**Kick-off: CNC plasma and flame cutting table, 2 x 6 m**

Steel fabricators ask us for a table that cuts full sheets to a drawing, by flame for thick plate and by plasma for thin. They mark out and cut by hand today. We plan 12 machines a year.

**What it must do**
- Cut anywhere in an area of 2000 x 6000 mm.
- Travel at up to 6 m/min along and across.
- Carry 5 kg of torch and hoses.
- Return to a position within 0.5 mm.
- Survive a torch that runs into a tipped-up part, and stop.

**What it must fit**
- The plate lies on the customer's own cutting bed, 2.1 m wide and 6.1 m long, which stands on the floor within the machine. Its legs can go where we need them. The top of the plate lies 420 to 480 mm above the floor, and the torch must clear it by 40 mm when it travels.
- Machine torches have a 32 mm barrel. The flame torch takes preheat oxygen, cutting oxygen and fuel gas. The plasma source is the customer's and stands apart; its torch lead is up to 20 mm thick.
- The bay is 8 m long and 3.2 m wide, and everything that moves stays inside it. An overhead hoist loads the plate, so nothing may stand or hang higher than 2 m.
- The same hoist sets the machine down: 900 kg at most.
- The supply is a 230 V single-phase socket, 16 A.

**Surroundings**
Sparks, dross, grinding dust and an uneven concrete floor. Gas unions to EN 560, flashback protection to ISO 5175. An emergency stop must be in reach on each side of the moving part.

**Who makes it**
We are a small welding and sheet-metal workshop. Nothing as long as this machine, or as wide, can be machined here after welding. Tube comes in 6 m lengths.

The designer's answer:

**The plate stays, the bridge moves**

The customer's bed stands on the floor, so the torch travels. An arm from one side would leave the other side open for loading, but 0.1 mm of play between guides 460 mm apart becomes 0.1 x 2000/460 = 0.43 mm at the torch, nearly the whole 0.5 mm allowed. I choose a bridge on two rails.

The frame is 2500 x 6810 mm, with its side tubes' tops 450 mm above the floor. Between the tubes 2220 mm stay clear for the 2100 mm bed. Four flat ties, 60 mm high, join the sides on the floor, and the bed's legs stand between them.

I put the moving bridge at about 230 kg. With the carriage at one end, a side tube sees some 1500 N. The posts stand 2230 mm apart, so a 140 x 120 x 4 tube, taken as simply supported, sags 1500 x 2230³/(48 x 210000 x 4.6e6) = 0.36 mm. An 80 x 80 x 4 tube would sag 1.5 mm. That matters with flame, because nothing follows the plate between two touch-offs. Each side is longer than 6 m stock, so it is two lengths joined over a post. Slotted foot plates take anchors with a nut above and below, for levelling on the uneven floor.

**Straight rails without a big mill**

Welding pulls the frame and beam out of true, and I can't machine them afterwards. Shimming 6.7 m of rail at every screw is slow and leaves the rail hanging between shims. Instead each pair of rail pads gets a 2 mm bed of self-levelling epoxy, poured in one go so that both rails find one level. Size 20 profile rails go on top. Each truck's sole is small enough to be ground after its leg is welded on, from 15 to 14.7 mm.

The beam is a 140 x 140 x 4 tube. Its front face must take two rail pads, 97 mm over both, on the flat between the corner radii. The right leg is dowelled to it. At the left one the beam has 13 mm holes for M10 screws, so that leg finds the rails' gauge within 1.5 mm each way. A 60 mm square brace ties the legs together under the beam, with shims to suit.

**Drives that stay in mesh**

A 6 m ball screw of 32 mm whips at about 120 rpm, which on a 10 mm lead is 1.2 m/min. A rack has no such limit. I use module 1.5 racks and 20-tooth pinions, 94.2 mm a turn. Through a 5:1 planetary gearbox, 6 m/min is 318 rpm at the motor, an easy speed for a stepper.

Accelerating 230 kg at 1 m/s² takes 230 N, plus perhaps 100 N for seals and chain. Each truck's 8.5 N m motor gives, at half its holding torque, 4.25 x 5/0.015 = 1400 N, or about 1350 N after losses; I rate it at 700 N. The reserve is deliberate: there is no encoder, and a lost step on one side skews the bridge. But 1350 N also crushes a hand that rests on the rail, so before release each truck must get a pressure-sensitive edge at both ends, wired into the stop circuit. How far the edge has to give depends on the bridge's stopping way, which is to be measured. The carriage has a 4.5 N m motor, also rated at 700 N, on the same gearbox, pinion and swing plate. Its 710 N can crush a hand too, so it needs such edges at both its ends.

The racks sit on welded pads and wander with them, so a fixed pinion would bind or rattle. Each drive therefore hangs on a plate that swings about a pivot on the rack's pitch line, and a spring of 285 N pulls it in. Thrust passes through the pivot and has no lever; only the tooth's separating force works against the spring, which holds to 285/tan 20° = 780 N. Beyond that a second shoulder screw stops the pinion 1.1 mm out of its 3 mm of mesh.

**Finding the plate, and being knocked off it**

Plate tops from 420 to 480 mm, plus 40 mm of clearance, need 100 mm of lift and a little for touch-off. The lifter has 130 mm: the nozzle goes from 402 to 532 mm above the floor. A 12 x 4 ball screw with a 420 rpm gear motor gives 28 mm/s, so clearing the plate by 40 mm takes 1.4 s. Lifting 100 N takes 100 x 4/(2π x 0.9) = 71 N mm, against the motor's 800 N mm.

At rest the gearing may not hold that load, and a shorted motor only slows a torch that sinks towards a hand at the nozzle. So the motor has a brake on its rear end that closes without current. Its 300 N mm hold the 100 x 4/2π = 64 N mm at the screw even without the gearing's help. The height controller opens it only while it drives the motor, and an emergency stop closes it.

Arc voltage tells the height only with plasma. For flame the slide hangs under the ball nut with 6 mm of float. The nozzle lands with no more than the weight of the slide and what hangs on it, the nut sinks on, and after 2 mm it covers a switch.

In a collision both bridge motors could push with 2700 N. At the neck of the ram, 404 mm above the nozzle, that is 2700 x 404/1050 = 1040 MPa, far beyond aluminium. A stronger ram only moves the damage elsewhere. So the torch sits in a ring that three cones centre and three 43 N springs press down. It tips at about 35 N at the nozzle, where the ram sees 13 MPa, and two switches drop the stop circuit. A slit collar grips the 32 mm barrel.

**Lines, and who makes what**

Overhead festoons would hang in the hoist's way. An energy chain runs in a low trough outside the right side tube, and a second one behind the beam. The cabinet rides on the bridge, so only mains, earth, the plasma source's control lead and three gas hoses go through the long chain. Both chains keep a 20 mm lane free for a plasma lead. Each gas has a regulator and solenoid valve on the bridge and a flashback arrestor at the torch.

At 12 a year nothing earns a tool. Frame, legs and beam are sawn S235 box tube with laser-cut plates, welded and painted. Covers and cases are 1.5 and 2 mm DC01, laser-cut and bent. The lifter's plates are 6061, milled where they carry bearings or edge threads. Rails, racks, gearboxes, motors, screw, chains, gas fittings and all controls but the relay board are bought.

The frame is welded, painted, levelled and given its resin; then come rails, racks and blocks, trucks, brace, beam, carriage, drives, lifter, and last chains and cases. The drive covers pull off sideways with everything else in place.

**Against the brief**

- Cutting area: to be measured. As drawn, just 2000 x 6000 mm lie between the limit switches, and one that trips early takes from that until its flag is ground back; there are 10 mm more to each buffer.
- Speed: met by calculation, 6 m/min at 318 rpm.
- Payload: lifting is met, with 300 N rated against about 100 N. Holding it at rest is met by calculation, with the brake's 300 N mm against 64 N mm, and is to be tested.
- Repeating within 0.5 mm: to be tested. A full motor step is 18.85/200 = 0.09 mm, but gearbox play comes on top.
- Bed: met, with 2220 mm between the side tubes and 6644 mm between the end bars.
- Torch and gases: met, with a 32 mm clamp, unions to EN 560 and arrestors to ISO 5175. A 20 mm plasma lead just fills its lane, and its bending in the chains is to be tested, once the buyer has given its smallest bend radius to set against their 95 and 125 mm.
- Plate height: met on a level floor, 18 mm below the lowest plate top and 52 mm above the highest. Touch-off takes 2 mm, so levelling may lift the frame by 16 mm at most; the buyer's floor is to be measured.
- Bay: met, 6.97 m long from the front feet to the console at the rear end, and 2.82 m wide. The cross chain's loop stands about 170 mm out past the beam when the carriage is far left.
- Height: met, 1.67 m at the console.
- Mass: estimated at 690 kg, to be weighed.
- Supply: met, 850 W or 3.7 A.
- Emergency stops: met, one on the console at the right and one on the left junction box.
- Collision: to be tested. The ram depends on the holder letting go, and on the bridge stopping within the 28 mm that the nozzle can tip; if it needs more, the ring must be made to tip further.
- Sparks, dross and dust: not shown. The trucks' drives are covered and scrapers run ahead of their blocks, but rails, racks, chains and hoses lie open; a cutting trial before release must show which of them need covers.

I accept some weak spots. On the front buffer the lowered torch is only about 11 mm from the end bar. Flame height between touch-offs is trimmed by hand. What I don't accept is that nothing yet keeps a truck or the carriage from crushing a hand. That need is missed: the depth of the pressure-sensitive edges has to be worked out from the measured stopping way, and the model doesn't have them.

design.py (build123d, millimetres) builds the pieces and their assembly, and ends with product, the parts list, where each made piece names the folder of its shop programs. Its other words: bodies: what moves as one, the first standing still; joins: how the copies of a body hold; joints: a tree, each at 0 in the pose drawn; stops: copies that meet at the end of a range; loops: pins that close a linkage; couples: gears, screws, belts and cables; followers: pushed along until they touch; springs: their two ends; cables: drawn only; order: each copy with the way it comes from, and how far; show: about six seconds of the product at work; yearly: how many are made in a year; spec: the ratings, loads, sizes and flows of such a product; drives: what moves each axis; tools: tool points with their payload. Part 1 of 5:

FILE: design.py
"""CNC plasma and flame cutting table, 2 x 6 m: welded tube frame, rack-driven bridge and carriage, ball-screw torch lifter."""

import math
from collections import namedtuple
from contextlib import contextmanager
from functools import cache

from build123d import *


RIGHT, LEFT, BACK, FRONT, UP, DOWN = (1, 0, 0), (-1, 0, 0), (0, 1, 0), (0, -1, 0), (0, 0, 1), (0, 0, -1)
BOTH = (-1, 1)
PITCH = {3: 0.5, 4: 0.7, 5: 0.8, 6: 1, 8: 1.25, 10: 1.5}
CLEAR = {3: 3.4, 4: 4.5, 5: 5.5, 6: 6.6, 8: 9, 10: 11}
CLINCH_HOLE, SINK_D = 5.4, 11.2  # M4 self-clinching nut; ISO 10642 M5 head
THIN, SHEET, CAP_T = 1.5, 2, 3  # covers, boxes, tube caps
LEAD_IN = 0.5  # chamfer at the mouth of a seat
VENT_D = 6  # lets the air out of a tube that is welded shut

CUT_W, CUT_L, OVERRUN = 2000, 6000, 10  # travel between the limit switches, and from each on to its buffer

# Frame. Tubes are width, height, wall
FRAME_W, FRAME_L, FRAME_H, BAYS = 2500, 6810, 450, 3
SIDE, POST, TIE, BAR = (140, 120, 4), (120, 120, 4), (120, 60, 3), (80, 80, 3)
SIDE_X = (FRAME_W - SIDE[0]) / 2
TIE_L, BAR_L = 2 * SIDE_X + POST[0], FRAME_W - 2 * SIDE[0]
POST_YS = [POST[1] / 2 + k * (FRAME_L - POST[1]) / BAYS for k in range(BAYS + 1)]
TUBE_YS = (CAP_T, POST_YS[2], FRAME_L - CAP_T)  # 6 m stock, butt-welded over a post and ground flush
FOOT, ANCHOR_SLOT, ANCHOR_Y = (140, 210, 10), (34, 18), 83
FOOT_TOP = TIE[1] + FOOT[2]
POST_L = FRAME_H - SIDE[1] - FOOT_TOP
GUSSET, GUSSET_X, GUSSET_TIP = (42, 80, 8), 45, 5
PANEL_W, PANEL_H, PANEL_RETURN, PANEL_Y = 950, FRAME_H - BAR[1] - TIE[1], 25, 6
TROUGH, TROUGH_X, TROUGH_Z, TROUGH_YS = (140, 50, 2), 1330, 40, (3330, 6780)  # for the long chain, low outside the right side tube
TROUGH_HANGER, TROUGH_HANGER_YS = (45, 30, 6), (3420, 4960, 6500)  # leg, arm, thickness
SUPPLY, FRAME_EARTH = (TROUGH[0], 130, 3), (50, 105)  # the trough's front wall, where gas and mains come in
GAS_PORTS, GLAND_PORTS = [(x, 35) for x in (-41, -7, 27)], [(x, 90) for x in (-18, 20)]

# Profile rails: rail width, height, waist, screw, hole, counterbore and its depth; block height, gap, width, body, flange, length, steel length, holes, thread depth
RAIL = {20: (20, 17.5, 14.6, 5, 6, 9.5, 8.5), 15: (15, 15, 11, 4, 4.5, 7.5, 5.3)}
BLOCK = {20: (30, 4.6, 44, 44, 8, 77.5, 50.5, (36, 32), 6), 15: (24, 4.3, 47, 32, 8.9, 61.4, 39.4, (30, 38), 8.9)}
RAIL_PITCH, BLOCK_H, BLOCK_HOLES = 60, BLOCK[20][0], BLOCK[20][7]
Y_RAIL_L, X_RAIL_L, Z_RAIL_L = 3360, 2300, 200
PAD_T, Y_PAD_W, X_PAD_W = 10, 30, 25  # height of the seats for rails and racks; bright-drawn flat
BED_T = 2  # of that, under the rails, levelling resin that is cast true after welding, as no mill here takes the frame or the beam
Y_PAD_L, RAIL_X = 6800, 1170
PAD_YS = ((FRAME_L - Y_PAD_L) / 2, 2265, (FRAME_L + Y_PAD_L) / 2)  # joints of tube, pad and rail are staggered
SEAT_Z = FRAME_H + PAD_T

# Racks and pinions, module 1.5, 20 degrees
MODULE, PINION_TEETH, PRESSURE_ANGLE, BACKLASH = 1.5, 20, 20, 0.1
TOOTH_PITCH, PINION_R = math.pi * MODULE, MODULE * PINION_TEETH / 2
RACK_S, RACK_HOLE_U, RACK_HOLES, RACK_SINK = 20, -11, 10, 11
RACK_PAD_W = 15  # the teeth overhang their pad, so that the pinion runs beside it
Y_RACK_TEETH, Y_RACKS, Y_RACK_START, X_RACK_TEETH = 270, 5, 360, 246
Y_PITCH_X, X_PITCH_Y = 1233.5, 3253.5
Y_RACK_YS = [Y_RACK_START + (k + 0.5) * Y_RACK_TEETH * TOOTH_PITCH for k in range(Y_RACKS)]
X_RACK_XS = [s * X_RACK_TEETH * TOOTH_PITCH / 2 for s in BOTH]

# Stops and switch flags
BUFFER_D, BUFFER_H, BUFFER_STUD = 20, 15, 18
Y_STOP, Y_STOP_X, Y_BUFFER_Z, TONGUE_W = (15, 20, 25), 1202, 466, 18  # low, in the groove between rail and rack
BUFFER_POST = 40  # under the left buffer of the beam: it stops the flame 60 short of the side tube
X_STOP, X_STOP_T, X_STOP_HOLE, X_STOP_PITCH = (65, 65, 100), 5, 42, 70
NUT_PLATE_T, STOP_PLATE_W = 10, 30  # tapped plates behind the walls of legs and beam
FLAG, SENSE_GAP, SENSOR_HOLE = (20, 40), 2, 12.5  # M12 proximity switches

# Trucks. Places on the sole count from the side tube's middle and the truck's middle
TRUCK_Y, TRUCK_L, SOLE_W, Y_BLOCK_PITCH = 3330, 580, 120, 460
SOLE_STOCK, SOLE_T = 15, 14.7  # ground flat underneath once the leg is welded on
TRUCK_FIRST_Y = 462  # on its front buffer, the lowered torch's nut is 11 from the end bar
SOLE_Z = SEAT_Z + BLOCK_H
SOLE_TOP = SOLE_Z + SOLE_T
SCRAPER_T, SCRAPER_DROP, NOSE_H, NOSE_L = 5, 26, 50, 126
SOLE_L = TRUCK_L - 2 * SCRAPER_T
LEG, LEG_Y, LEG_CAP_T = (120, 200, 4), 3280, 12
Y_DRIVE = (Y_PITCH_X + PINION_R - SIDE_X, 150)
Y_SENSORS = [(-44, 95), (-44, 185)]
COVER_W, COVER_L, COVER_H, COVER_Y = 180, 175, 250, 60  # drive cover behind the leg
COVER_SCREWS, NOSE_SCREWS, COVER_GROMMET, COVER_PLAY = (25, 150), (25, 100), (30, 175), 0.5
HOSE_ARM_X, HOSE_ARM_W, HOSE_ARM_T, HOSE_ARM_TOP, TOW_PLATE_T = 1258, 44, 8, 700, 5  # tows the long chain and carries its lines up the right leg
RISER_TIE, RISER_TIE_ZS = (50, 30), (540, 670)

# Bridge
BEAM, BEAM_Y, BEAM_Z = (140, 140, 4), 3245, 865
BEAM_FACE, BEAM_BACK, BEAM_LOW, BEAM_TOP = BEAM_Y - BEAM[0] / 2, BEAM_Y + BEAM[0] / 2, BEAM_Z - BEAM[1] / 2, BEAM_Z + BEAM[1] / 2
LEG_L = BEAM_LOW - LEG_CAP_T - SOLE_TOP
BEAM_BOLTS, DOWEL_D, DOWEL_BORE, DOWEL_L, ACCESS_D = (60, 80), 8, 7.97, 16, 22
GAUGE_HOLE, GAUGE_WASHER = 13, (10.5, 20, 2)  # the right leg is dowelled; the left one finds the gauge of the rails, within 1.5 each way
BRACE, BRACE_Y, BRACE_Z = (60, 60, 3), 3300, 742
FLANGE, FLANGE_BOLTS, SHIM_T = (130, 72, 8), (100, 40), 1  # the shim is picked to suit the gauge of the rails
BRACE_L = 2 * (SIDE_X - LEG[0] / 2 - FLANGE[2] - SHIM_T)
X_RAIL_Z, X_RAIL_GAP = 876, 72
OUTRIGGER, OUTRIGGER_Z = (140, 169, 12), 805
BOX_XS, CABINET_XS, HANG_ZS = (-1100, -950), (340, 830), (825, 905, 955)
OUTRIGGER_XS = (*BOX_XS, -500, -40, 40, *CABINET_XS)
TRAY_ENDS, TRAY_W, TRAY_H = {-1: (-FRAME_W / 2, -10), 1: (-10, 1130)}, 124, 16
TRAY_Z = OUTRIGGER_Z + OUTRIGGER[1]
TRAY_FLOOR = TRAY_Z + SHEET
VALVE_XS, LANE, VALVE_HOLES, PORT_H, REGULATOR_X = (880, 915, 950), 33, 24, 14, 1095
HOSE, HOSE_BORE = 13, 6.3  # ISO 3821
STUB_D, STUB_PITCH, STUB_L, NUT_GRIP, UNION_L = 13.16, 1.337, 12, 8, 28  # EN 560 unions G1/4; those of the fuel line are left-handed, and drawn like the others
VALVE_L, REGULATOR_OUT, BULKHEAD_L, ARRESTOR_L = 64, 27, 12, 60

# Energy chains. Each has its loop toward its own -x; fixed and moving are the places of its two eyes along that axis
Chain = namedtuple("Chain", "pitch radius links width height side fixed moving")
CROSS_CHAIN = Chain(70, 95, 23, 116, 40, 8, -204, 61)
LONG_CHAIN = Chain(91, 125, 39, 124, 64, 12, -3622, -3480)  # it carries itself over 3 m
CHAIN_Y, LINK_PIN, LINK_BEND = 3390, 10, 46
CHAIN_LIFT, LONG_LIFT = (chain.height / 2 + 1 for chain in (CROSS_CHAIN, LONG_CHAIN))
CHAIN_Z, LONG_Z = TRAY_FLOOR + CHAIN_LIFT, TROUGH_Z + TROUGH[2] + LONG_LIFT
CHAIN_END_HOLES = [(45, s * 20) for s in BOTH]
PLASMA_LANE, HOSE_LANES, CABLE_LANES = (-39, 20), (-21, -7, 7), (21, 29.5, 36.5, 43)  # in both chains a lane of 20 stays free for a plasma torch's lead
COMB_X, COMB_Z, TIES = 33, -10.5, {"Hose tie": (HOSE_LANES[1], 41, 17), "Cable tie": (31.5, 30, 15)}  # middle, width, height
TOW_PLATE_Z = LONG_Z + 2 * LONG_CHAIN.radius - LONG_LIFT - TOW_PLATE_T

# Swinging drive, the same on both trucks and the carriage: x points away from the rack, z = 0 on the plate that carries it
SWING_T, SWING_ARM, SWING_ANGLE, PIVOT_D = 10, 62, 1, 10  # the keeper stops the pinion 1.1 out of its 3 of mesh, so that no tooth can jump
PIVOT_L, PIVOT_BORE, SWING_SPARE = 16, 10.1, 1.5
PIVOT_SPACER = (16, PIVOT_L - SWING_T - 0.2)  # faced to leave the plate 0.2 of play
SWING_HALF = [(38, 30), (0, 78), (-40, 78), (-55, 20)]
PIVOT, KEEPER = (-PINION_R, SWING_ARM), (-PINION_R, -SWING_ARM)
GEARBOX_D, GEARBOX_L, GEARBOX_PILOT, GEARBOX_PCD, SHAFT_D, SHAFT_L = 60, 85, 40, 52, 14, 45  # size 60 planetary gearbox
NEMA_S, NEMA_HOLES, NEMA_PILOT, NEMA_FLANGE, NEMA_SHAFT, Y_MOTOR_L, X_MOTOR_L = 86, 69.6, 73, 9, 37, 118, 80  # NEMA 34
PINION_Z, PINION_FACE, PINION_L, HUB_D, HUB_WINDOW = -44, 18, 43, 26, 40
MOTOR_Z = SWING_T + GEARBOX_L
HUB_SCREW = (11.5, -6, MOTOR_Z - 19)  # clamps the gearbox input on the motor shaft
KEY, KEY_Z, KEY_DEPTH, SET_SCREW_Z = (5, 25), -19, 3, -16  # DIN 6885 A
LUG, LUG_U, SPRING_Z = (24, 24, 8), -48, 22
SEAT, SEAT_T, SEAT_U, SEAT_SCREWS = (34, 52, 38), 4, -58, [(-82, s * 17) for s in BOTH]
MESH_SPRING = dict(wire=3, outer=18, active_coils=6, free_length=42, fitted_length=35)
GUARD_U, GUARD_W, GUARD_H, GUARD_L, GUARD_SCREWS = (-10.5, 22.5), 44, 35, 100, [(8, s * 38) for s in BOTH]  # a cup round the pinion, 3 from the rack's tips

# Carriage
CARRIAGE, CARRIAGE_X, CARRIAGE_Z, X_BLOCK_PITCH, X_TRAVEL = (260, 320, 12), 165, 922, 160, CUT_W + 2 * OVERRUN
CARRIAGE_BACK = BEAM_FACE - PAD_T - BLOCK_H
CARRIAGE_FACE = CARRIAGE_BACK - CARRIAGE[2]
HEAD_SINK = (10, 5.5)
SHELF_L, SHELF_T, SHELF_Z, SHELF_SCREWS = 185, 15, BEAM_TOP + PAD_T + BLOCK_H, (-105, -35, 35, 105)
SHELF_TOP, SHELF_BACK = SHELF_Z + SHELF_T, CARRIAGE_BACK + SHELF_L
X_DRIVE = (125, X_PITCH_Y + PINION_R)
X_SENSORS, HUB_AT, HUB, HUB_HOLES = [(180, 3196), (220, 3196)], (250, 3280), (80, 30, 20), 70
TOW_X, TOW_W, TOW_T, TOW_SCREWS = 120, 70, 3, 44  # bracket that tows the chain
TOW_TOP = CHAIN_Z + 2 * CROSS_CHAIN.radius - CHAIN_LIFT

# Lifter: x and y count from the ball screw, z from the floor
LIFT_X, LIFT_W, LIFT_D, LIFT_Z, LIFT_H, BACK_T, END_T = 105, 106, 88, 792, 360, 10, 12
LIFT_Y = CARRIAGE_FACE - BACK_T - LIFT_D / 2
LIFT_FLOOR, LIFT_ROOF = LIFT_Z + END_T, LIFT_Z + LIFT_H - END_T
LIFT_MOUNTS = [(s * 42, z) for s in BOTH for z in (811, 1050)]
END_SCREW_X, DECK_SCREW_X, SIDE_SCREW_Y, FRONT_SCREW_X = 36, 22, 20, 30
SCREW_D, SCREW_L, SCREW_LEAD, NUT_D, NUT_PCD, NUT_FLANGE = 12, 211, 4, 24, 32, 10  # ball screw 12 x 4
FLOAT, FLOAT_SWITCH_L, FLOAT_SWITCH_Z = 6, 22, -4  # the slide hangs this far under the nut; when the torch stands on the plate the nut sinks on, and after 2 it covers the switch
SHOULDER_Z = LIFT_FLOOR + SCREW_L
FIXED_BEARING, FOOT_BEARING = (10, 26, 8), (8, 22, 7)  # 6000, 608
FOOT_DEPTH, FOOT_RELIEF = FOOT_BEARING[2] + 1, 18
DECK_W, DECK_FRONT, HOUSING_T, LIP_T, LIP_D = 62, 24, 18, 2, 21
RETAINER, RETAINER_PCD, SPACER, SPACER_BORE = (44, 3), 38, (14, 5), 10.2
MOTOR_PLATE_Z, MOTOR_PLATE_T, Z_MOTOR_D, Z_MOTOR_L, Z_MOTOR_BOSS, Z_MOTOR_PCD = 1076, 10, 42, 108.5, 25, 32
Z_BRAKE_D, Z_BRAKE_L = 38, 35  # on the motor's rear end; it closes without current, so that the torch can't sink
NUT_SEAT, MOTOR_SEAT, ROOF_BORE, LEAD_HOLE = NUT_D + 0.3, Z_MOTOR_BOSS + 0.1, Z_MOTOR_D + 2, 9
COUPLING_D, COUPLING_L, COUPLING_Z = 20, 25, 1050
SLIDE, SLIDE_Z, Z_DOWN, Z_UP = (48, 40, 44), 868, 30, 100  # the end switches stop it there, 3 short of the floor and 4 of the bearing housing
RAM_W, RAM_T, RAM_NOTCH = 28, 15, (36, 28)
CAM_T, CAM_L, CAM_FLAT, CAM_Y, CAM_RISE, CAM_DEPTH, CAM_SCREWS = 12, 24, 12, 11, 4, 29, (-11, 1)
SWITCH_X, SWITCH_Y, SWITCH_ZS, SWITCH, SWITCH_HOLES = 27.5, 25.7, (843, 963), (27.8, 15.9, 10.3), (22.2, 10.3)  # V3 microswitch
SWITCH_BAR, SWITCH_BAR_X, SWITCH_BAR_PITCH, SWITCH_SETTING = (15, 31, 156), 47, 60, 2
SIDE_LIP, SOCKET_AT, ROOF_HOLE = 13, (10, 1110), (32, 10)

# Breakaway holder and torch
TORCH_Y, TORCH_D, TORCH_TIP, TORCH_L, TORCH_INLET_R = -94, 32, 432, 294, 14
ARM_Z, ARM_T, ARM_W, ARM_BORE, ARM_SCREWS = 618, 12, 90, 40, 14
RING_D, RING_H, RING_BORE, RING_PCD = 86, 24, 36, 70
RING_Z = ARM_Z + ARM_T
NOTCH_W, NOTCH_FLOOR, RING_GUIDE, GUIDE_FLARE = 21, 4, 9.2, 13.2  # short, flared guides and open notches let the ring tip 8 degrees, 28 at the nozzle
FLOAT_SCREW_L, RING_LIFT = 40, 12
SLEEVE_L = FLOAT_SCREW_L - NOTCH_FLOOR - RING_LIFT
CONE_D, CONE_SEAT, CONE_SHANK, TOUCH_GAP = 8, 8.2, 7, 0.4
FLOAT_SPRING = dict(wire=1.5, outer=13.5, active_coils=9, free_length=49, fitted_length=FLOAT_SCREW_L - NOTCH_FLOOR)
COLLAR_D, COLLAR_BORE, COLLAR_H, EAR, SLIT, PINCH_X = 44, TORCH_D + 0.04, 20, (44, 24), 5, -34
COLLAR_SCREWS, COLLAR_LOBE = [(11.5, s * 20) for s in BOTH], 12

# Cabinet and junction box: width, depth, height
CASE_Y, CASE_LIP = BEAM_BACK + OUTRIGGER[0], 20
CABINET, CABINET_X, CABINET_Z = (600, 220, 320), 585, 845
CABINET_TOP = CABINET_Z + CABINET[2] / 2
BOX, BOX_X, BOX_Z = (250, 80, 170), -1025, 938
DOOR_SCREWS, BOX_LID_SCREWS, DOOR_EDGE = (-260, 0, 260), (-90, 90), 11
SOCKET_HOLE, GLAND_HOLE, BUTTON_HOLE, GROMMET_HOLE = 16.2, 20.2, 22.3, 20
# Round connectors as shell and pins: no plug fits the socket of another service
CONNECTORS = {"Motor": (20, 4), "Lifter": (16, 8), "Limit": (16, 7), "Sensor": (16, 6), "Plasma": (16, 5), "Valve": (16, 4)}
CABINET_SERVICES, BOX_SERVICES = {-1: ("Motor", "Limit", "Lifter", "Motor", "Sensor"), 1: ("Mains", "Plasma", "Limit", "Motor", "Valve")}, ("Motor", "Limit")
FILTER, FILTER_CUT, FILTERS_AT, GASKET = (150, 8, 18), 125, [(s * 130, -55) for s in BOTH], (14, 2)  # the 3 mm foam is drawn as squeezed
CABINET_PORTS, BOX_PORTS = [(165, z) for z in (-120, -70, -20, 30, 80)], [(45, z) for z in (-45, 5)]
HOOD, HOOD_AT, HOOD_FOOT = (270, 110, 72), (-88, 160), 18
FAN_S, FAN_T, FAN_BORE, FAN_HOLES, GRILLE_PITCH, GRILLE_SLOT = 80, 25, 76, 71.5, 8, 5
MOUNT, MOUNT_POSTS, STANDOFF_L = (560, 276), (536, 252), 15  # mounting panel
MOUNT_Y = CASE_Y + STANDOFF_L + SHEET
DRIVER, DRIVER_HOLES, DRIVERS_AT = (52, 151, 97), 139, [(x, 55) for x in (-225, -160, -95)]
PSU_48, PSU_48_HOLES, PSU_48_AT = (124, 225, 41), (50, 150), (195, 18)
PSU_24, PSU_24_HOLES, PSU_24_AT = (97, 159, 30), (77, 117), (-8, 53)
THC, THC_HOLES, THC_AT = (70, 130, 45), 118, (87, 60)
BOARD, BOARD_HOLES, BOARD_AT, BOARD_LIFT = (150, 90, 1.6), (140, 80), (-180, -82), 8
BOARD_ROW, BOARD_PORTS = 37, {"supply": (-50, 1), "height": (-20, 1), "controller": (15, 1), "holder": (-45, -1), "valves": (15, -1), "plasma": (50, -1)}
DIN_L, DIN_AT, DIN_HOLES, DIN_H = 220, (15, -82), 204, 7.5  # top-hat rail 35 x 7.5
TERMINALS, BOX_TERMINALS, CONTACTOR, BREAKER, FEED = (72, 68, 48), (72, 45, 40), (45, 77, 80), (36, 80, 68), (18, 45, 40)
TERMINALS_X, CONTACTOR_X, BREAKER_X, FEED_X, BOX_DIN_L = -40, 24, 68, 99, 110
BOX_DIN_X, BOX_DIN_Z, BOX_STOP_X = 10, 20, -75
EARTH_BAR, EARTH_BAR_HOLES, EARTH_WAY, EARTH_AT = (76, 9, 10), 64, 9, (200, -120)  # a clamp for each earth wire
CASE_EARTH, BOND_EARTH, DOOR_EARTH, LIFTER_EARTH = (200, 70), (240, 110), (180, 70), (-22, 1110)  # M5 earth screws
HANGER_PLATE, ROOF_PLATE, BUSH_HOLE = (80, 6, 230), (255, 192, 8), 28  # lead the console's load into the outriggers

# Console on its slanted arm; it faces the operator at the right
ARM, ARM_LEAN, ARM_FOOT, ARM_FOOT_AT, ARM_BOLTS, ARM_HOLE = (40, 40, 3), 30, (220, 150, 10), (160, 115), (190, 120), 26
CONSOLE_X, CONSOLE_Z, CONSOLE_H, CONSOLE_BEVEL = 874, 1466, 392, 60
CONSOLE_Y, CONSOLE_W = CASE_Y + ARM_FOOT_AT[1], 397  # width
CONSOLE_BACK, CONSOLE_FRONT, CONSOLE_LAP, CONSOLE_PLAY, CONSOLE_SCREWS = 72, 120, 22, 0.4, 300
SADDLE, ARM_WINDOW = (76, CONSOLE_W - 1, ROOF_PLATE[2]), 60  # takes the arm, from cheek to cheek
ARM_TOP = (CONSOLE_X - CONSOLE_BACK + CONSOLE_BEVEL / 2, CONSOLE_Z - (CONSOLE_H - CONSOLE_BEVEL) / 2)
ARM_RISE = ARM_TOP[1] - CABINET_TOP - ARM_FOOT[2]
ARM_L = ARM_RISE / math.cos(math.radians(ARM_LEAN)) + THIN / math.cos(math.radians(45 - ARM_LEAN))
ARM_BASE_X, ARM_BUSH_X = (ARM_TOP[0] - drop * math.tan(math.radians(ARM_LEAN)) for drop in (ARM_RISE, ARM_RISE + ARM_FOOT[2] + SHEET + ROOF_PLATE[2] / 2))
CONTROLLER, CONTROLLER_BODY, CONTROLLER_HOLES, CONTROLLER_Y = (298, 202, 5), (266, 176, 55), (284, 180), -38
STOP_AT, START_AT = (155, 60), (155, -50)


# ---------------------------------------------------------------- features


def grid(a, b, centre=(0, 0)):
    return [(centre[0] + i * a / 2, centre[1] + j * b / 2) for i in BOTH for j in BOTH]


def ring(pcd, count, start=0):
    return [(pcd / 2 * math.cos(t), pcd / 2 * math.sin(t)) for t in (math.radians(start + 360 * k / count) for k in range(count))]


def row(pitch, count):
    return [(k - (count - 1) / 2) * pitch for k in range(count)]


def level(spots, z):
    return [(x, y, z) for x, y in spots]


def at(point, z_dir=UP, x_dir=None):
    return Location(Plane(origin=point, x_dir=x_dir or (BACK if abs(tuple(z_dir)[0]) > 0.5 else RIGHT), z_dir=z_dir))


def boss(d, length, spots, way=UP, mode=Mode.ADD):
    """Round bosses on the part being built, from each spot along a way."""
    with Locations(*[at(p, way) for p in spots]):
        Cylinder(d / 2, length, align=(Align.CENTER, Align.CENTER, Align.MIN), mode=mode)


def holes(d, depth, spots, way=UP):
    boss(d, depth, spots, way, Mode.SUBTRACT)


def seats(d, depth, spots):
    """Bored or reamed holes that go down from the spots, with a lead-in."""
    with Locations(*spots):
        CounterSinkHole(d / 2, d / 2 + LEAD_IN, depth, 90)


def block(size, spots=((0, 0, 0),), mode=Mode.ADD):
    """Boxes that stand on the spots."""
    with Locations(*spots):
        Box(*size, align=(Align.CENTER, Align.CENTER, Align.MIN), mode=mode)


def outline(points, radius=0):
    with BuildSketch() as sketch:
        turning = sum(a[0] * b[1] - a[1] * b[0] for a, b in zip(points, [*points[1:], points[0]]))
        Polygon(*(points if turning > 0 else points[::-1]), align=None)
        if radius:
            fillet(sketch.vertices(), radius)
    return sketch.sketch


def mirrored(half):
    """The whole of an outline that is symmetric about x = 0."""
    return [*half, *[(-x, y) for x, y in half[::-1]]]


def tube_section(w, h, wall):
    with BuildSketch() as sketch:
        RectangleRounded(w, h, 2 * wall)
        RectangleRounded(w - 2 * wall, h - 2 * wall, wall, mode=Mode.SUBTRACT)
    return sketch.sketch


def folded_section(points, t):
    """Sheet that lies left of a line of corners, bent at an inside radius of one thickness."""
    line = [Vector(p) for p in points]
    ways = [(b - a).normalized() for a, b in zip(line, line[1:])]
    lefts = [Vector(-w.Y, w.X) for w in (ways[0], *ways, ways[-1])]
    other = [p + (a + b) * (t / (1 + a.dot(b))) for p, a, b in zip(line, lefts, lefts[1:])]
    with BuildSketch() as sketch:
        Polygon(*[(p.X, p.Y) for p in line + other[::-1]], align=None)
        for k in range(1, len(line) - 1):
            outer, inner = (line[k], other[k]) if ways[k - 1].cross(ways[k]).Z > 0 else (other[k], line[k])
            fillet(sketch.vertices().sort_by_distance(inner)[0], t)
            fillet(sketch.vertices().sort_by_distance(outer)[0], 2 * t)
    return sketch.sketch


def rail_holes(length):
    return row(RAIL_PITCH, int((length - 14) // RAIL_PITCH) + 1)


def rack_holes(teeth):
    return row(round(teeth * TOOTH_PITCH / RACK_HOLES), RACK_HOLES)


def drive_seat(place, t):
    """The window and tapped holes that a swinging drive needs in the plate under it."""
    for d, spots in ((HUB_WINDOW, [(0, 0)]), (8, [PIVOT, KEEPER]), (5, SEAT_SCREWS + GUARD_SCREWS)):
        holes(d, t, [(place * Pos(*p)).position for p in spots])


# ---------------------------------------------------------------- frame


def side_tube(start, end):
    with BuildPart() as tube:
        with BuildSketch(Plane.XZ):
            add(tube_section(*SIDE))
        extrude(amount=start - end)
        holes(VENT_D, SIDE[2], [(0, 2 * POST[1], -SIDE[1] / 2)])
    return tube.part


def make_front_side_tube():
    return side_tube(*TUBE_YS[:2])


def make_rear_side_tube():
    return side_tube(*TUBE_YS[1:])


def tube_cap(w, h, wall):
    with BuildPart() as cap:
        with BuildSketch():
            RectangleRounded(w, h, 2 * wall)
        extrude(amount=CAP_T)
    return cap.part


def make_side_cap():
    return tube_cap(*SIDE)


def cross_tube(section, length, vented=True):
    with BuildPart() as tube:
        with BuildSketch(Plane.YZ):
            add(tube_section(*section))
        extrude(amount=length / 2, both=True)
        if vented:
            holes(VENT_D, section[2], [(0, 0, -section[1] / 2)])
    return tube.part


def make_floor_tie():
    return cross_tube(TIE, TIE_L, vented=False)


def make_end_bar():
    return cross_tube(BAR, BAR_L)


def make_post():
    with BuildPart() as post:
        extrude(tube_section(*POST), POST_L)
        holes(VENT_D, POST[2], [(0, POST[1] / 2, POST_L / 2)], FRONT)
    return post.part


def make_foot_plate():
    with BuildPart() as plate:
        with BuildSketch():
            RectangleRounded(*FOOT[:2], 4)
            with GridLocations(1, 2 * ANCHOR_Y, 1, 2):
                SlotOverall(*ANCHOR_SLOT, mode=Mode.SUBTRACT)  # for M16 anchors, set in the floor on site; a nut on each side of the plate levels the frame
        extrude(amount=FOOT[2])
    return plate.part


def make_gusset():
    reach, high, t = GUSSET
    with BuildPart() as gusset:
        with BuildSketch(Plane.YZ):
            add(outline([(0, 0), (reach, 0), (reach, GUSSET_TIP), (GUSSET_TIP, high), (0, high)]))
        extrude(amount=t / 2, both=True)
    return gusset.part


def make_front_panel():
    with BuildPart() as panel:
        extrude(folded_section([(-PANEL_W / 2, PANEL_RETURN), (-PANEL_W / 2, 0), (PANEL_W / 2, 0), (PANEL_W / 2, PANEL_RETURN)], SHEET), PANEL_H)
    return panel.part


def make_chain_trough():
    w, h, wall = TROUGH
    with BuildPart() as trough:
        with BuildSketch(Plane.YZ):
            add(outline(mirrored([(w / 2, 0), (w / 2, h), (w / 2 - wall, h), (w / 2 - wall, wall)])))
        extrude(amount=TROUGH_YS[1] - TROUGH_YS[0])
        holes(CLEAR[5], wall, [(-LONG_CHAIN.fixed - u - TROUGH_YS[0], v, 0) for u, v in CHAIN_END_HOLES])
    return trough.part


def make_trough_hanger():
    leg, arm, t = TROUGH_HANGER
    inner, outer, top = SIDE_X + 10, TROUGH_X + TROUGH[0] / 2, FRAME_H - SIDE[1]
    with BuildPart() as hanger:
        with BuildSketch(Plane.XZ):
            add(outline([(inner, top), (inner, TROUGH_Z - arm), (outer, TROUGH_Z - arm), (outer, TROUGH_Z), (inner + leg + 10, TROUGH_Z), (inner + leg, TROUGH_Z + 10), (inner + leg, top)]))
        extrude(amount=t / 2, both=True)
    return hanger.part


def make_supply_plate():
    with BuildPart() as plate:
        with BuildSketch(Plane.XZ):
            Rectangle(*SUPPLY[:2], align=(Align.CENTER, Align.MIN))
        extrude(amount=SUPPLY[2])
        fillet(plate.edges().filter_by(Axis.Y).group_by(Axis.Z)[-1], 10)
        for d, spots in ((SOCKET_HOLE, GAS_PORTS), (GLAND_HOLE, GLAND_PORTS), (CLEAR[5], [FRAME_EARTH])):
            holes(d, SUPPLY[2], [(x, 0, z) for x, z in spots], FRONT)
    return plate.part


def pad(width, length, tapped, t=PAD_T):
    with BuildPart() as bar:
        block((length, width, t))
        holes(5, t, level(tapped, 0))  # drilled after welding, on into the tube's wall, where the holes are left undrawn
    return bar.part


RAIL_SCREW_YS = [FRAME_L / 2 + middle + y for middle in row(Y_RAIL_L, 2) for y in rail_holes(Y_RAIL_L)]
RAIL_PAD_HOLES = [(y, 0) for y in RAIL_SCREW_YS]
RACK_PAD_HOLES = [(middle + y, 0) for middle in Y_RACK_YS for y in rack_holes(Y_RACK_TEETH)]


def long_pad(width, tapped, start, end, t=PAD_T):
    return pad(width, end - start, [(u - (start + end) / 2, v) for u, v in tapped if start < u < end], t)


def make_front_rail_pad():
    return long_pad(Y_PAD_W, RAIL_PAD_HOLES, *PAD_YS[:2], PAD_T - BED_T)


def make_rear_rail_pad():
    return long_pad(Y_PAD_W, RAIL_PAD_HOLES, *PAD_YS[1:], PAD_T - BED_T)


def make_front_rack_pad():
    return long_pad(RACK_PAD_W, RACK_PAD_HOLES, *PAD_YS[:2])


def make_rear_rack_pad():
    return long_pad(RACK_PAD_W, RACK_PAD_HOLES, *PAD_YS[1:])


def make_cross_rail_pad():
    return pad(X_PAD_W, X_RAIL_L, [(x, 0) for x in rail_holes(X_RAIL_L)], PAD_T - BED_T)


def make_rail_bed(width, length, count):
    """Resin under a run of rails; waxed studs keep the screw holes open."""
    with BuildPart() as bed:
        block((count * length, width, BED_T))
        holes(RAIL[20][4], BED_T, [(middle + x, 0, 0) for middle in row(length, count) for x in rail_holes(length)])
    return bed.part


def make_cross_rack_pad():
    return pad(RACK_PAD_W, round(2 * X_RACK_TEETH * TOOTH_PITCH), [(middle + x, 0) for middle in X_RACK_XS for x in rack_holes(X_RACK_TEETH)])


def make_switch_flag():
    with BuildPart() as flag:
        block((*FLAG, PAD_T))
    return flag.part


def make_rail_stop():
    with BuildPart() as stop:
        block(Y_STOP)
    return stop.part


# ---------------------------------------------------------------- trucks and bridge

Y_BLOCK_SCREWS = [p for y in row(Y_BLOCK_PITCH, 2) for p in grid(*BLOCK_HOLES[::-1], (RAIL_X - SIDE_X, y))]
EDGE_YS = [y - SOLE_L / 2 for y in NOSE_SCREWS] + [COVER_Y + y for y in COVER_SCREWS]
EDGE_XS = [SOLE_W / 2] * 2 + [COVER_W - SOLE_W / 2] * 2


def make_sole():
    """Turned over, the right sole is the left one."""
    x, y, lobe, end = SOLE_W / 2, SOLE_L / 2, COVER_W - SOLE_W / 2, COVER_Y + COVER_L
    with BuildPart() as sole:
        extrude(outline([(-x, -y), (x, -y), (x, COVER_Y), (lobe, COVER_Y), (lobe, end), (x, end), (x, y), (-x, y)]), SOLE_T)
        holes(CLEAR[5], SOLE_T, level(Y_BLOCK_SCREWS, 0))
        holes(SENSOR_HOLE, SOLE_T, level(Y_SENSORS, 0))
        drive_seat(Pos(*Y_DRIVE), SOLE_T)
        holes(5, 13, [(-x, v, SOLE_T / 2) for v in EDGE_YS], RIGHT)
        holes(5, 13, [(u, v, SOLE_T / 2) for u, v in zip(EDGE_XS, EDGE_YS)], LEFT)
    return sole.part


def make_scraper():
    """Closes the truck's end and carries its buffer. It passes 1.5 clear of rail and rack, and pushes loose offcuts from them."""
    rail, over = RAIL_X - SIDE_X, SEAT_Z - SOLE_Z + 1.5
    with BuildPart() as plate:
        with BuildSketch(Plane.XZ):
            with Locations((0, -SCRAPER_DROP)):
                RectangleRounded(SOLE_W + 2 * THIN, NOSE_H + SCRAPER_DROP, 3, align=(Align.CENTER, Align.MIN))
            with Locations((rail, over + RAIL[20][1])):
                Rectangle(RAIL[20][0] + 3, SCRAPER_DROP, align=(Align.CENTER, Align.MAX), mode=Mode.SUBTRACT)
            with Locations((Y_PITCH_X - SIDE_X - RACK_S, over + RACK_S)):
                Rectangle(2 * RACK_S, SCRAPER_DROP, align=(Align.MIN, Align.MAX), mode=Mode.SUBTRACT)
            with Locations((Y_STOP_X - SIDE_X, Y_BUFFER_Z - SOLE_Z)):
                RectangleRounded(TONGUE_W, TONGUE_W, 4)
                Circle(6 / 2, mode=Mode.SUBTRACT)
        extrude(amount=SCRAPER_T / 2, both=True)
    return plate.part


def make_hose_arm():
    """Welded to the right leg and sole; it reaches down outside the side tube."""
    leg, edge, foot, low = SIDE_X + LEG[0] / 2, HOSE_ARM_X + HOSE_ARM_W, TROUGH_X + LONG_CHAIN.width / 2, TOW_PLATE_Z - 5
    with BuildPart() as arm:
        with BuildSketch(Plane.XZ):
            add(outline([(leg, HOSE_ARM_TOP), (leg, SOLE_Z), (HOSE_ARM_X, SOLE_Z), (HOSE_ARM_X, low), (foot, low), (foot, low + 20), (edge, low + 110), (edge, HOSE_ARM_TOP)]))
            with Locations(*[(edge - RISER_TIE[0], z) for z in RISER_TIE_ZS]):
                Circle(HOSE_ARM_T / 2, mode=Mode.SUBTRACT)
        extrude(amount=-HOSE_ARM_T)
    return arm.part


def make_tow_plate():
    eye = -LONG_CHAIN.moving - LEG_Y - HOSE_ARM_T
    with BuildPart() as plate:
        with BuildSketch():
            Rectangle(LONG_CHAIN.width, eye - 25, align=(Align.CENTER, Align.MIN))
        extrude(amount=TOW_PLATE_T)
        fillet(plate.edges().filter_by(Axis.Z).group_by(Axis.Y)[-1], 6)
        holes(CLEAR[5], TOW_PLATE_T, [(v, eye - u, 0) for u, v in CHAIN_END_HOLES])
    return plate.part


def make_leg(side):
    with BuildPart() as leg:
        extrude(tube_section(*LEG), LEG_L)
        holes(CLEAR[8], LEG[2], [(-side * LEG[0] / 2, y, z) for y, z in grid(*FLANGE_BOLTS, (BRACE_Y - LEG_Y, BRACE_Z - SOLE_TOP))], (side, 0, 0))
    return leg.part


def make_right_leg():
    return make_leg(1)


def make_left_leg():
    return make_leg(-1)


def make_leg_cap():
    with BuildPart() as cap:
        with BuildSketch():
            RectangleRounded(*LEG[:2], 2 * LEG[2])
        extrude(amount=LEG_CAP_T)
        holes(10, LEG_CAP_T, level(grid(*BEAM_BOLTS, (0, BEAM_Y - LEG_Y)), 0))
        seats(DOWEL_BORE, LEG_CAP_T, [(x, BEAM_Y - LEG_Y, LEG_CAP_T) for x in row(BEAM_BOLTS[0], 2)])  # ISO 2338 pins, 0.03 tight
    return cap.part


def make_nose_cover():
    x = SOLE_W / 2 + THIN
    with BuildPart() as cover:
        with BuildSketch(Plane.XZ):
            add(folded_section(mirrored([(x, 0), (x, NOSE_H)]), THIN))
        extrude(amount=-NOSE_L)
        holes(CLEAR[5], 2 * x, [(-x, y, SOLE_T / 2) for y in NOSE_SCREWS], RIGHT)
    return cover.part


def make_drive_cover():
    """With its outer side it pulls off sideways; the cables stay in the inner wall."""
    with BuildPart() as cover:
        with BuildSketch(Plane.YZ):
            add(folded_section([(COVER_L + THIN, SOLE_T + COVER_PLAY), (COVER_L + THIN, COVER_H + THIN), (-THIN, COVER_H + THIN)], THIN))
        extrude(amount=COVER_W / 2 + THIN, both=True)
        with BuildSketch(Plane.XZ.offset(-COVER_L)):
            with Locations((0, 0.62 * COVER_H)), GridLocations(70, 18, 2, 8):
                SlotOverall(55, 5)  # vents for the motor
        extrude(amount=-THIN, mode=Mode.SUBTRACT)
    return cover.part


def cover_side(play):
    with BuildPart() as side:
        block((THIN, COVER_L - play, COVER_H - play), [(0, (COVER_L - play) / 2, 0)])
        fillet(side.edges().filter_by(Axis.X).group_by(Axis.Z)[-1].sort_by(Axis.Y)[-1], THIN)
        holes(CLEAR[5], THIN, [(-THIN / 2, y, SOLE_T / 2) for y in COVER_SCREWS], RIGHT)
    return side.part


def make_drive_cover_side():
    return cover_side(0)


def make_drive_inner_wall():
    with BuildPart() as wall:
        add(cover_side(COVER_PLAY))
        holes(GROMMET_HOLE, THIN, [(-THIN / 2, *COVER_GROMMET)], RIGHT)
        holes(8, THIN, [(-THIN / 2, Y_DRIVE[1] - COVER_Y, SOLE_T + SPRING_Z)], RIGHT)  # key for the tension screw
    return wall.part


def make_drive_front_wall():
    with BuildPart() as wall:
        block((COVER_W + 2 * THIN, THIN, COVER_H - SOLE_T - 2 * COVER_PLAY), [(0, -THIN / 2, SOLE_T + COVER_PLAY)])
    return wall.part


def make_brace():
    return cross_tube(BRACE, BRACE_L)


def flange_plate(t, hole):
    with BuildPart() as flange:
        with BuildSketch():
            RectangleRounded(*FLANGE[:2], 6)
        extrude(amount=t)
        holes(hole, t, level(grid(*FLANGE_BOLTS), 0))
    return flange.part


def make_brace_flange():
    return flange_plate(FLANGE[2], CLEAR[8])


def make_brace_shim():
    return flange_plate(SHIM_T, CLEAR[8])


def make_brace_nut_plate():
    return flange_plate(NUT_PLATE_T, 8)


LEFT_SCREWS, RIGHT_SCREWS = (grid(*BEAM_BOLTS, (s * SIDE_X, 0)) for s in BOTH)
BEAM_SCREWS = LEFT_SCREWS + RIGHT_SCREWS
X_STOP_X = (X_TRAVEL + CARRIAGE[0] + BUFFER_POST) / 2 + BUFFER_H
X_STOP_SCREWS = grid(2 * (X_STOP_X + X_STOP_HOLE), X_STOP_PITCH, (0, X_RAIL_Z))
BEAM_DOWELS = [(SIDE_X + x, 0) for x in row(BEAM_BOLTS[0], 2)]


def make_beam():
    with BuildPart() as beam:
        add(cross_tube(BEAM, FRAME_W - 2 * CAP_T, vented=False))
        holes(CLEAR[10], BEAM[2], level(RIGHT_SCREWS, -BEAM[1] / 2))
        holes(GAUGE_HOLE, BEAM[2], level(LEFT_SCREWS, -BEAM[1] / 2))
        holes(DOWEL_D + 0.1, BEAM[2], level(BEAM_DOWELS, -BEAM[1] / 2))
        holes(ACCESS_D, BEAM[2], level(BEAM_SCREWS, BEAM[1] / 2), DOWN)
        holes(CLEAR[8], BEAM[2], [(x, -BEAM[0] / 2, z - BEAM_Z) for x, z in X_STOP_SCREWS], BACK)
    return beam.part


def make_beam_cap():
    return tube_cap(*BEAM)


def make_stop_nut_plate():
    with BuildPart() as plate:
        block((STOP_PLATE_W, X_STOP[2], NUT_PLATE_T))
        holes(8, NUT_PLATE_T, [(0, y, 0) for y in row(X_STOP_PITCH, 2)])
    return plate.part


def make_outrigger():
    """Carries the tray on its top and a case on its end; cables run through its window."""
    reach, high, t = OUTRIGGER
    root, step = BEAM_TOP - 10 - OUTRIGGER_Z, CHAIN_Y - TRAY_W / 2 - BEAM_BACK
    with BuildPart() as plate:
        with BuildSketch(Plane.YZ):
            add(outline([(0, 0), (reach, 0), (reach, high), (step, high), (step, root + step), (0, root)]))
            with Locations((reach / 2, high / 2 - 8)):
                RectangleRounded(reach - 56, high - 56, 18, mode=Mode.SUBTRACT)
        extrude(amount=t / 2, both=True)
        holes(5, 13, [(0, CHAIN_Y - BEAM_BACK, high)], DOWN)
        holes(6, 18, [(0, reach, z - OUTRIGGER_Z) for z in HANG_ZS], FRONT)
    return plate.part


def tray(side):
    start, end = TRAY_ENDS[side]
    with BuildPart() as channel:
        with BuildSketch(Plane.YZ.offset(start)):
            add(folded_section([(-TRAY_W / 2, TRAY_H), (-TRAY_W / 2, 0), (TRAY_W / 2, 0), (TRAY_W / 2, TRAY_H)], SHEET))
        extrude(amount=end - start)
        holes(CLEAR[5], SHEET, [(x, 0, 0) for x in OUTRIGGER_XS if side * x > 0])
    return channel.part


def make_chain_tray():
    with BuildPart() as channel:
        add(tray(-1))
        holes(CLEAR[5], SHEET, [(CROSS_CHAIN.fixed + x, y, 0) for x, y in CHAIN_END_HOLES])
    return channel.part


VALVES_AT = list(zip(VALVE_XS, row(LANE, 3)))
VALVE_SCREWS = [(x + u, y) for x, y in VALVES_AT for u in row(VALVE_HOLES, 2)]


def make_valve_tray():
    with BuildPart() as channel:
        add(tray(1))
        holes(CLEAR[4], SHEET, level(VALVE_SCREWS, 0))
        holes(SOCKET_HOLE, SHEET, [(REGULATOR_X, y, 0) for y in row(LANE, 3)])
    return channel.part


X_BUFFER_Y = CARRIAGE_BACK - CARRIAGE[2] / 2 - BEAM_FACE


def make_carriage_stop():
    with BuildPart() as stop:
        extrude(folded_section([(X_STOP[0], 0), (0, 0), (0, -X_STOP[1])], X_STOP_T), X_STOP[2] / 2, both=True)
        holes(CLEAR[8], X_STOP_T, [(X_STOP_HOLE, 0, z) for z in row(X_STOP_PITCH, 2)], FRONT)
        holes(6, X_STOP_T, [(0, X_BUFFER_Y, 0)], RIGHT)
    return stop.part


# ---------------------------------------------------------------- swinging drive


def make_swing_plate():
    slot = 2 * SWING_ARM * math.radians(SWING_ANGLE)
    with BuildPart() as plate:
        with BuildSketch():
            add(outline([*SWING_HALF, *[(u, -v) for u, v in SWING_HALF[::-1]]], 8))
            with Locations(Location((KEEPER[0] + (SWING_SPARE - slot) / 2, KEEPER[1] + 0.1), -SWING_ANGLE / 2)):
                SlotOverall(slot + SWING_SPARE + PIVOT_D, PIVOT_D + 0.5, mode=Mode.SUBTRACT)  # the keeper's slot: the pinion follows the rack, but can't leave it
        extrude(amount=SWING_T)
        holes(GEARBOX_PILOT + 0.3, SWING_T, [(0, 0, 0)])
        seats(PIVOT_BORE, SWING_T, level([PIVOT], SWING_T))  # ISO 7379 shoulder
        with Locations(*[at(p, DOWN) for p in level(ring(GEARBOX_PCD, 4, 45), 0)]):
            CounterSinkHole(CLEAR[5] / 2, SINK_D / 2, SWING_T, 90)
    return plate.part


def make_swing_lug():
    with BuildPart() as lug:
        block((LUG[2], *LUG[:2]), [(LUG[2] / 2, 0, 0)])
        fillet(lug.edges().filter_by(Axis.X).group_by(Axis.Z)[-1], 6)
        holes(6, LUG[2], [(0, 0, SPRING_Z - SWING_T)], RIGHT)
    return lug.part


def make_spring_seat():
    with BuildPart() as seat:
        with BuildSketch(Plane.XZ):
            add(folded_section([(SEAT_U - SEAT[0], 0), (SEAT_U, 0), (SEAT_U, SEAT[2])], SEAT_T))
        extrude(amount=SEAT[1] / 2, both=True)
        with BuildSketch(Plane.YZ.offset(SEAT_U)):
            with Locations((0, SPRING_Z)):
                SlotOverall(13, 7)  # the tension screw swings in it
        extrude(amount=-SEAT_T, mode=Mode.SUBTRACT)
        holes(CLEAR[5], SEAT_T, level(SEAT_SCREWS, 0))
    return seat.part


def coil(wire, outer, fitted_length, **_):
    with BuildPart() as spring:
        boss(outer, fitted_length, [(0, 0, 0)])
        holes(outer - 2 * wire, fitted_length, [(0, 0, 0)])
    return spring.part


def make_mesh_spring():
    return coil(**MESH_SPRING)


def make_pinion_guard():
    with BuildPart() as guard:
        with BuildSketch(Plane.YZ.offset(GUARD_U[0])):
            add(folded_section(mirrored([(GUARD_L / 2, 0), (GUARD_W / 2, 0), (GUARD_W / 2, THIN - GUARD_H)]), THIN))
        extrude(amount=GUARD_U[1] - GUARD_U[0])
        holes(CLEAR[5], THIN, level(GUARD_SCREWS, 0), DOWN)
    return guard.part


def make_guard_cheek():
    with BuildPart() as cheek:
        block((THIN, GUARD_W + 2 * THIN, GUARD_H), [(THIN / 2, 0, -GUARD_H)])
        fillet(cheek.edges().filter_by(Axis.X).group_by(Axis.Z)[0], 2 * THIN)
    return cheek.part


# ---------------------------------------------------------------- carriage

X_BLOCKS = grid(X_BLOCK_PITCH, X_RAIL_GAP, (CARRIAGE_X, X_RAIL_Z))
X_BLOCK_SCREWS = [p for middle in X_BLOCKS for p in grid(*BLOCK_HOLES, middle)]
SHELF_SPOTS = [(CARRIAGE_X + x, SHELF_Z + SHELF_T / 2) for x in SHELF_SCREWS]


def make_carriage_plate():
    def on_face(spots):
        return [(x - CARRIAGE_X, z - CARRIAGE_Z, CARRIAGE[2]) for x, z in spots]

    with BuildPart() as plate:
        with BuildSketch():
            RectangleRounded(*CARRIAGE[:2], 8)
        extrude(amount=CARRIAGE[2])
        with Locations(*on_face(X_BLOCK_SCREWS + SHELF_SPOTS)):
            CounterBoreHole(CLEAR[5] / 2, HEAD_SINK[0] / 2, HEAD_SINK[1])
        holes(6, CARRIAGE[2], on_face([(LIFT_X + x, z) for x, z in LIFT_MOUNTS]), DOWN)
        holes(ACCESS_D, CARRIAGE[2], on_face([(X_DRIVE[0], SHELF_TOP + SPRING_Z)]), DOWN)  # way in for the tension screw
    return plate.part


def make_shelf():
    middle = Pos(-CARRIAGE_X, -CARRIAGE_BACK)
    with BuildPart() as shelf:
        block((CARRIAGE[0], SHELF_L, SHELF_T), [(0, SHELF_L / 2, 0)])
        fillet(shelf.edges().filter_by(Axis.Z).group_by(Axis.Y)[-1], 12)
        with Locations(middle):
            drive_seat(Pos(*X_DRIVE) * Rot(0, 0, 90), SHELF_T)
            holes(SENSOR_HOLE, SHELF_T, level(X_SENSORS, 0))
            holes(4, SHELF_T, [(HUB_AT[0] + x, HUB_AT[1], 0) for x in row(HUB_HOLES, 2)])
            holes(5, 18, [(x, CARRIAGE_BACK, SHELF_T / 2) for x, _ in SHELF_SPOTS], BACK)
            holes(5, 18, [(TOW_X + x, SHELF_BACK, SHELF_T / 2) for x in row(TOW_SCREWS, 2)], FRONT)
    return shelf.part


def make_tow_bracket():
    high, reach = TOW_TOP - SHELF_Z, CHAIN_Y - SHELF_BACK
    with BuildPart() as bracket:
        with BuildSketch(Plane.YZ):
            add(folded_section([(reach + CROSS_CHAIN.width / 2, high), (0, high), (0, 0)], TOW_T))
        extrude(amount=TOW_W / 2, both=True)
        holes(CLEAR[5], TOW_T, [(x, 0, SHELF_T / 2) for x in row(TOW_SCREWS, 2)], BACK)
        holes(CLEAR[5], TOW_T, [(CROSS_CHAIN.moving + x - TOW_X, reach + y, high) for x, y in CHAIN_END_HOLES], DOWN)
    return bracket.part


# ---------------------------------------------------------------- lifter

HOUSING_Z = SHOULDER_Z - LIP_T
END_ZS = (LIFT_Z + END_T / 2, LIFT_ROOF + END_T / 2)
DECK_SCREWS = {"floor": (END_SCREW_X, END_ZS[0]), "housing": (DECK_SCREW_X, HOUSING_Z + HOUSING_T / 2), "motor": (DECK_SCREW_X, MOTOR_PLATE_Z + MOTOR_PLATE_T / 2), "roof": (END_SCREW_X, END_ZS[1])}
Z_RAIL_Z, SWITCH_BAR_Z = SLIDE_Z + (Z_UP - Z_DOWN + FLOAT) / 2, sum(SWITCH_ZS) / 2
RAM_Y = -(SLIDE[1] + RAM_T) / 2
SWITCH_PLACES = [at((SWITCH_X + SWITCH[2], SWITCH_Y, SWITCH_ZS[0]), LEFT, DOWN), at((SWITCH_X, SWITCH_Y, SWITCH_ZS[1]), RIGHT, UP)]
SWITCH_SPOTS = [(s * SWITCH_HOLES[0] / 2, -s * SWITCH_HOLES[1] / 2) for s in BOTH]
SWITCH_SCREWS = [tuple((place * Pos(*p)).position)[1:] for place in SWITCH_PLACES for p in SWITCH_SPOTS]

def make_lifter_back():
    with BuildPart() as plate:
        block((LIFT_W, BACK_T, LIFT_H), [(0, BACK_T / 2, 0)])
        with Locations((0, 0, -LIFT_Z)):
            holes(4, BACK_T, [(0, 0, Z_RAIL_Z + z) for z in rail_holes(Z_RAIL_L)], BACK)
            holes(4, BACK_T, [(SWITCH_BAR_X, 0, SWITCH_BAR_Z + z) for z in row(SWITCH_BAR_PITCH, 2)], BACK)
            holes(CLEAR[6], BACK_T, [(x, 0, z) for x, z in LIFT_MOUNTS], BACK)
            with Locations(*[at((s * x, BACK_T, z), BACK) for x, z in DECK_SCREWS.values() for s in BOTH]):
                CounterSinkHole(CLEAR[5] / 2, SINK_D / 2, BACK_T, 90)
    return plate.part


def lifter_end():
    with BuildPart() as plate:
        block((LIFT_W, LIFT_D, END_T))
        fillet(plate.edges().filter_by(Axis.Z).group_by(Axis.Y)[0], 3)
        holes(5, 15, [(s * END_SCREW_X, LIFT_D / 2, END_T / 2) for s in BOTH], FRONT)
        holes(4, 12, [(s * FRONT_SCREW_X, -LIFT_D / 2, END_T / 2) for s in BOTH], BACK)
        for s in BOTH:
            holes(4, 12, [(s * LIFT_W / 2, k * SIDE_SCREW_Y, END_T / 2) for k in BOTH], (-s, 0, 0))
    return plate.part


def make_lifter_floor():
    with BuildPart() as plate:
        add(lifter_end())
        with BuildSketch():
            with Locations((0, -LIFT_D / 2)):
                RectangleRounded(RAM_NOTCH[0], 2 * RAM_NOTCH[1], 7)
        extrude(amount=END_T, mode=Mode.SUBTRACT)
        seats(FOOT_BEARING[1], FOOT_DEPTH, [(0, 0, END_T)])  # 608, free to float
        holes(FOOT_RELIEF, END_T, [(0, 0, 0)])
    return plate.part


def make_lifter_roof():
    with BuildPart() as plate:
        add(lifter_end())
        seats(ROOF_BORE, END_T, [(0, 0, END_T)])
        holes(LEAD_HOLE, END_T, level([ROOF_HOLE], 0))  # motor lead
    return plate.part


def deck(t):
    with BuildPart() as plate:
        block((DECK_W, LIFT_D / 2 + DECK_FRONT, t), [(0, (LIFT_D / 2 - DECK_FRONT) / 2, 0)])
        fillet(plate.edges().filter_by(Axis.Z).group_by(Axis.Y)[0], 8)
        holes(5, 15, [(s * DECK_SCREW_X, LIFT_D / 2, t / 2) for s in BOTH], FRONT)
    return plate.part


def make_bearing_housing():
    with BuildPart() as housing:
        add(deck(HOUSING_T))
        seats(FIXED_BEARING[1], HOUSING_T - LIP_T, [(0, 0, HOUSING_T)])  # two 6000, H7
        holes(LIP_D, LIP_T, [(0, 0, 0)])
        holes(4, HOUSING_T, level(ring(RETAINER_PCD, 4, 45), 0))
    return housing.part


def make_bearing_retainer():
    with BuildPart() as plate:
        with BuildSketch():
            RectangleRounded(RETAINER[0], RETAINER[0], 6)
            Circle(LIP_D / 2, mode=Mode.SUBTRACT)
        extrude(amount=RETAINER[1])
        holes(CLEAR[4], RETAINER[1], level(ring(RETAINER_PCD, 4, 45), 0))
    return plate.part


def spacer_ring(d, length):
    with BuildPart() as spacer:
        boss(d, length, [(0, 0, 0)])
        holes(SPACER_BORE, length, [(0, 0, 0)])
    return spacer.part


def make_bearing_spacer():
    return spacer_ring(*SPACER)


def make_pivot_spacer():
    return spacer_ring(*PIVOT_SPACER)


def make_motor_plate():
    with BuildPart() as plate:
        add(deck(MOTOR_PLATE_T))
        seats(MOTOR_SEAT, MOTOR_PLATE_T, [(0, 0, MOTOR_PLATE_T)])
        holes(CLEAR[4], MOTOR_PLATE_T, level(ring(Z_MOTOR_PCD, 4, 45), 0))
    return plate.part


def make_nut_block():
    with BuildPart() as slide:
        Box(*SLIDE)
        seats(NUT_SEAT, SLIDE[2], [(0, 0, SLIDE[2] / 2)])
        holes(3, 12, level(ring(NUT_PCD, 4, 45), SLIDE[2] / 2), DOWN)
        holes(8, SLIDE[0] / 2, [(-SLIDE[0] / 2, 0, FLOAT_SWITCH_Z)], RIGHT)  # M8 x 1
        holes(CLEAR[5], SLIDE[1], [(x, -SLIDE[1] / 2, z) for z, x in grid(*BLOCK[15][7])], BACK)
        holes(4, 10, [(SLIDE[0] / 2, y, 0) for y in CAM_SCREWS], LEFT)
    return slide.part


def make_switch_cam():
    half = [(CAM_L / 2, CAM_Y - CAM_DEPTH), (CAM_L / 2, CAM_Y - CAM_RISE), (CAM_FLAT / 2, CAM_Y)]
    with BuildPart() as cam:
        with BuildSketch(Plane.YZ):
            add(outline([(y, z) for z, y in mirrored(half)], 2))
        extrude(amount=CAM_T)
        holes(CLEAR[4], CAM_T, [(0, y, 0) for y in CAM_SCREWS], RIGHT)
    return cam.part


def make_switch_bar():
    x = SWITCH_X + SWITCH[2]
    with BuildPart() as bar:
        extrude(folded_section([(x + SWITCH_BAR[0], LIFT_D / 2), (x, LIFT_D / 2), (x, LIFT_D / 2 - SWITCH_BAR[1])], THIN), SWITCH_BAR[2] / 2, both=True)
        with BuildSketch(Plane.YZ.offset(x)):
            with Locations(*[(y, z - SWITCH_BAR_Z) for y, z in SWITCH_SCREWS]):
                SlotCenterToCenter(SWITCH_SETTING, CLEAR[3])  # each switch is set against the cam
        extrude(amount=THIN, mode=Mode.SUBTRACT)
        holes(CLEAR[4], THIN, [(SWITCH_BAR_X, LIFT_D / 2, z) for z in row(SWITCH_BAR_PITCH, 2)], FRONT)
    return bar.part


def make_ram():
    foot, x, z = RING_Z - SLIDE_Z, SLIDE[0] / 2 + 2, SLIDE[2] / 2
    with BuildPart() as ram:
        with BuildSketch(Plane.XZ):
            add(outline(mirrored([(RAM_W / 2, foot), (RAM_W / 2, -z - 10), (x, -z), (x, z)])))
        extrude(amount=RAM_T / 2, both=True)
        holes(CLEAR[5], RAM_T, [(u, -RAM_T / 2, v) for v, u in grid(*BLOCK[15][7])], BACK)
        holes(6, 18, [(u, 0, foot) for u in row(ARM_SCREWS, 2)])
    return ram.part


def lifter_side():
    x, y = LIFT_W / 2 + THIN, -LIFT_D / 2 - THIN
    with BuildPart() as side:
        extrude(folded_section([(x - SIDE_LIP, y), (x, y), (x, LIFT_D / 2 + BACK_T - 0.5)], THIN), LIFT_H)
        holes(CLEAR[4], THIN, [(x, s * SIDE_SCREW_Y, z - LIFT_Z) for s in BOTH for z in END_ZS], LEFT)
    return side.part


def make_lifter_right_side():
    with BuildPart() as side:
        add(lifter_side())
        holes(SOCKET_HOLE, THIN, [(LIFT_W / 2, SOCKET_AT[0], SOCKET_AT[1] - LIFT_Z)], RIGHT)
        holes(CLEAR[5], THIN, [(LIFT_W / 2, LIFTER_EARTH[0], LIFTER_EARTH[1] - LIFT_Z)], RIGHT)
    return side.part


def make_lifter_left_side():
    with BuildPart() as side:
        mirror(lifter_side(), Plane.YZ)
    return side.part


def make_lifter_front():
    with BuildPart() as cover:
        block((LIFT_W + 2 * (THIN - SIDE_LIP) - 1, THIN, LIFT_H), [(0, -THIN / 2, 0)])
        holes(CLEAR[4], THIN, [(s * FRONT_SCREW_X, 0, z - LIFT_Z) for s in BOTH for z in END_ZS], FRONT)
    return cover.part


# ---------------------------------------------------------------- torch holder


def make_holder_arm():
    tail = RAM_Y - TORCH_Y
    with BuildPart() as arm:
        with BuildSketch():
            Circle(ARM_W / 2)
            RectangleRounded(RAM_W + 12, tail + 10, 4, align=(Align.CENTER, Align.MIN))
            Circle(ARM_BORE / 2, mode=Mode.SUBTRACT)
        extrude(amount=ARM_T)
        holes(6, ARM_T, level(ring(RING_PCD, 3), 0))
        seats(CONE_D, CONE_SHANK + 1, level(ring(RING_PCD, 3, 60), ARM_T))  # reamed H7; blind, so that no cone can drop out when hot
        holes(CLEAR[6], ARM_T, [(x, tail, 0) for x in row(ARM_SCREWS, 2)])
    return arm.part


CONE_R = (CONE_D + 0.04) / 2
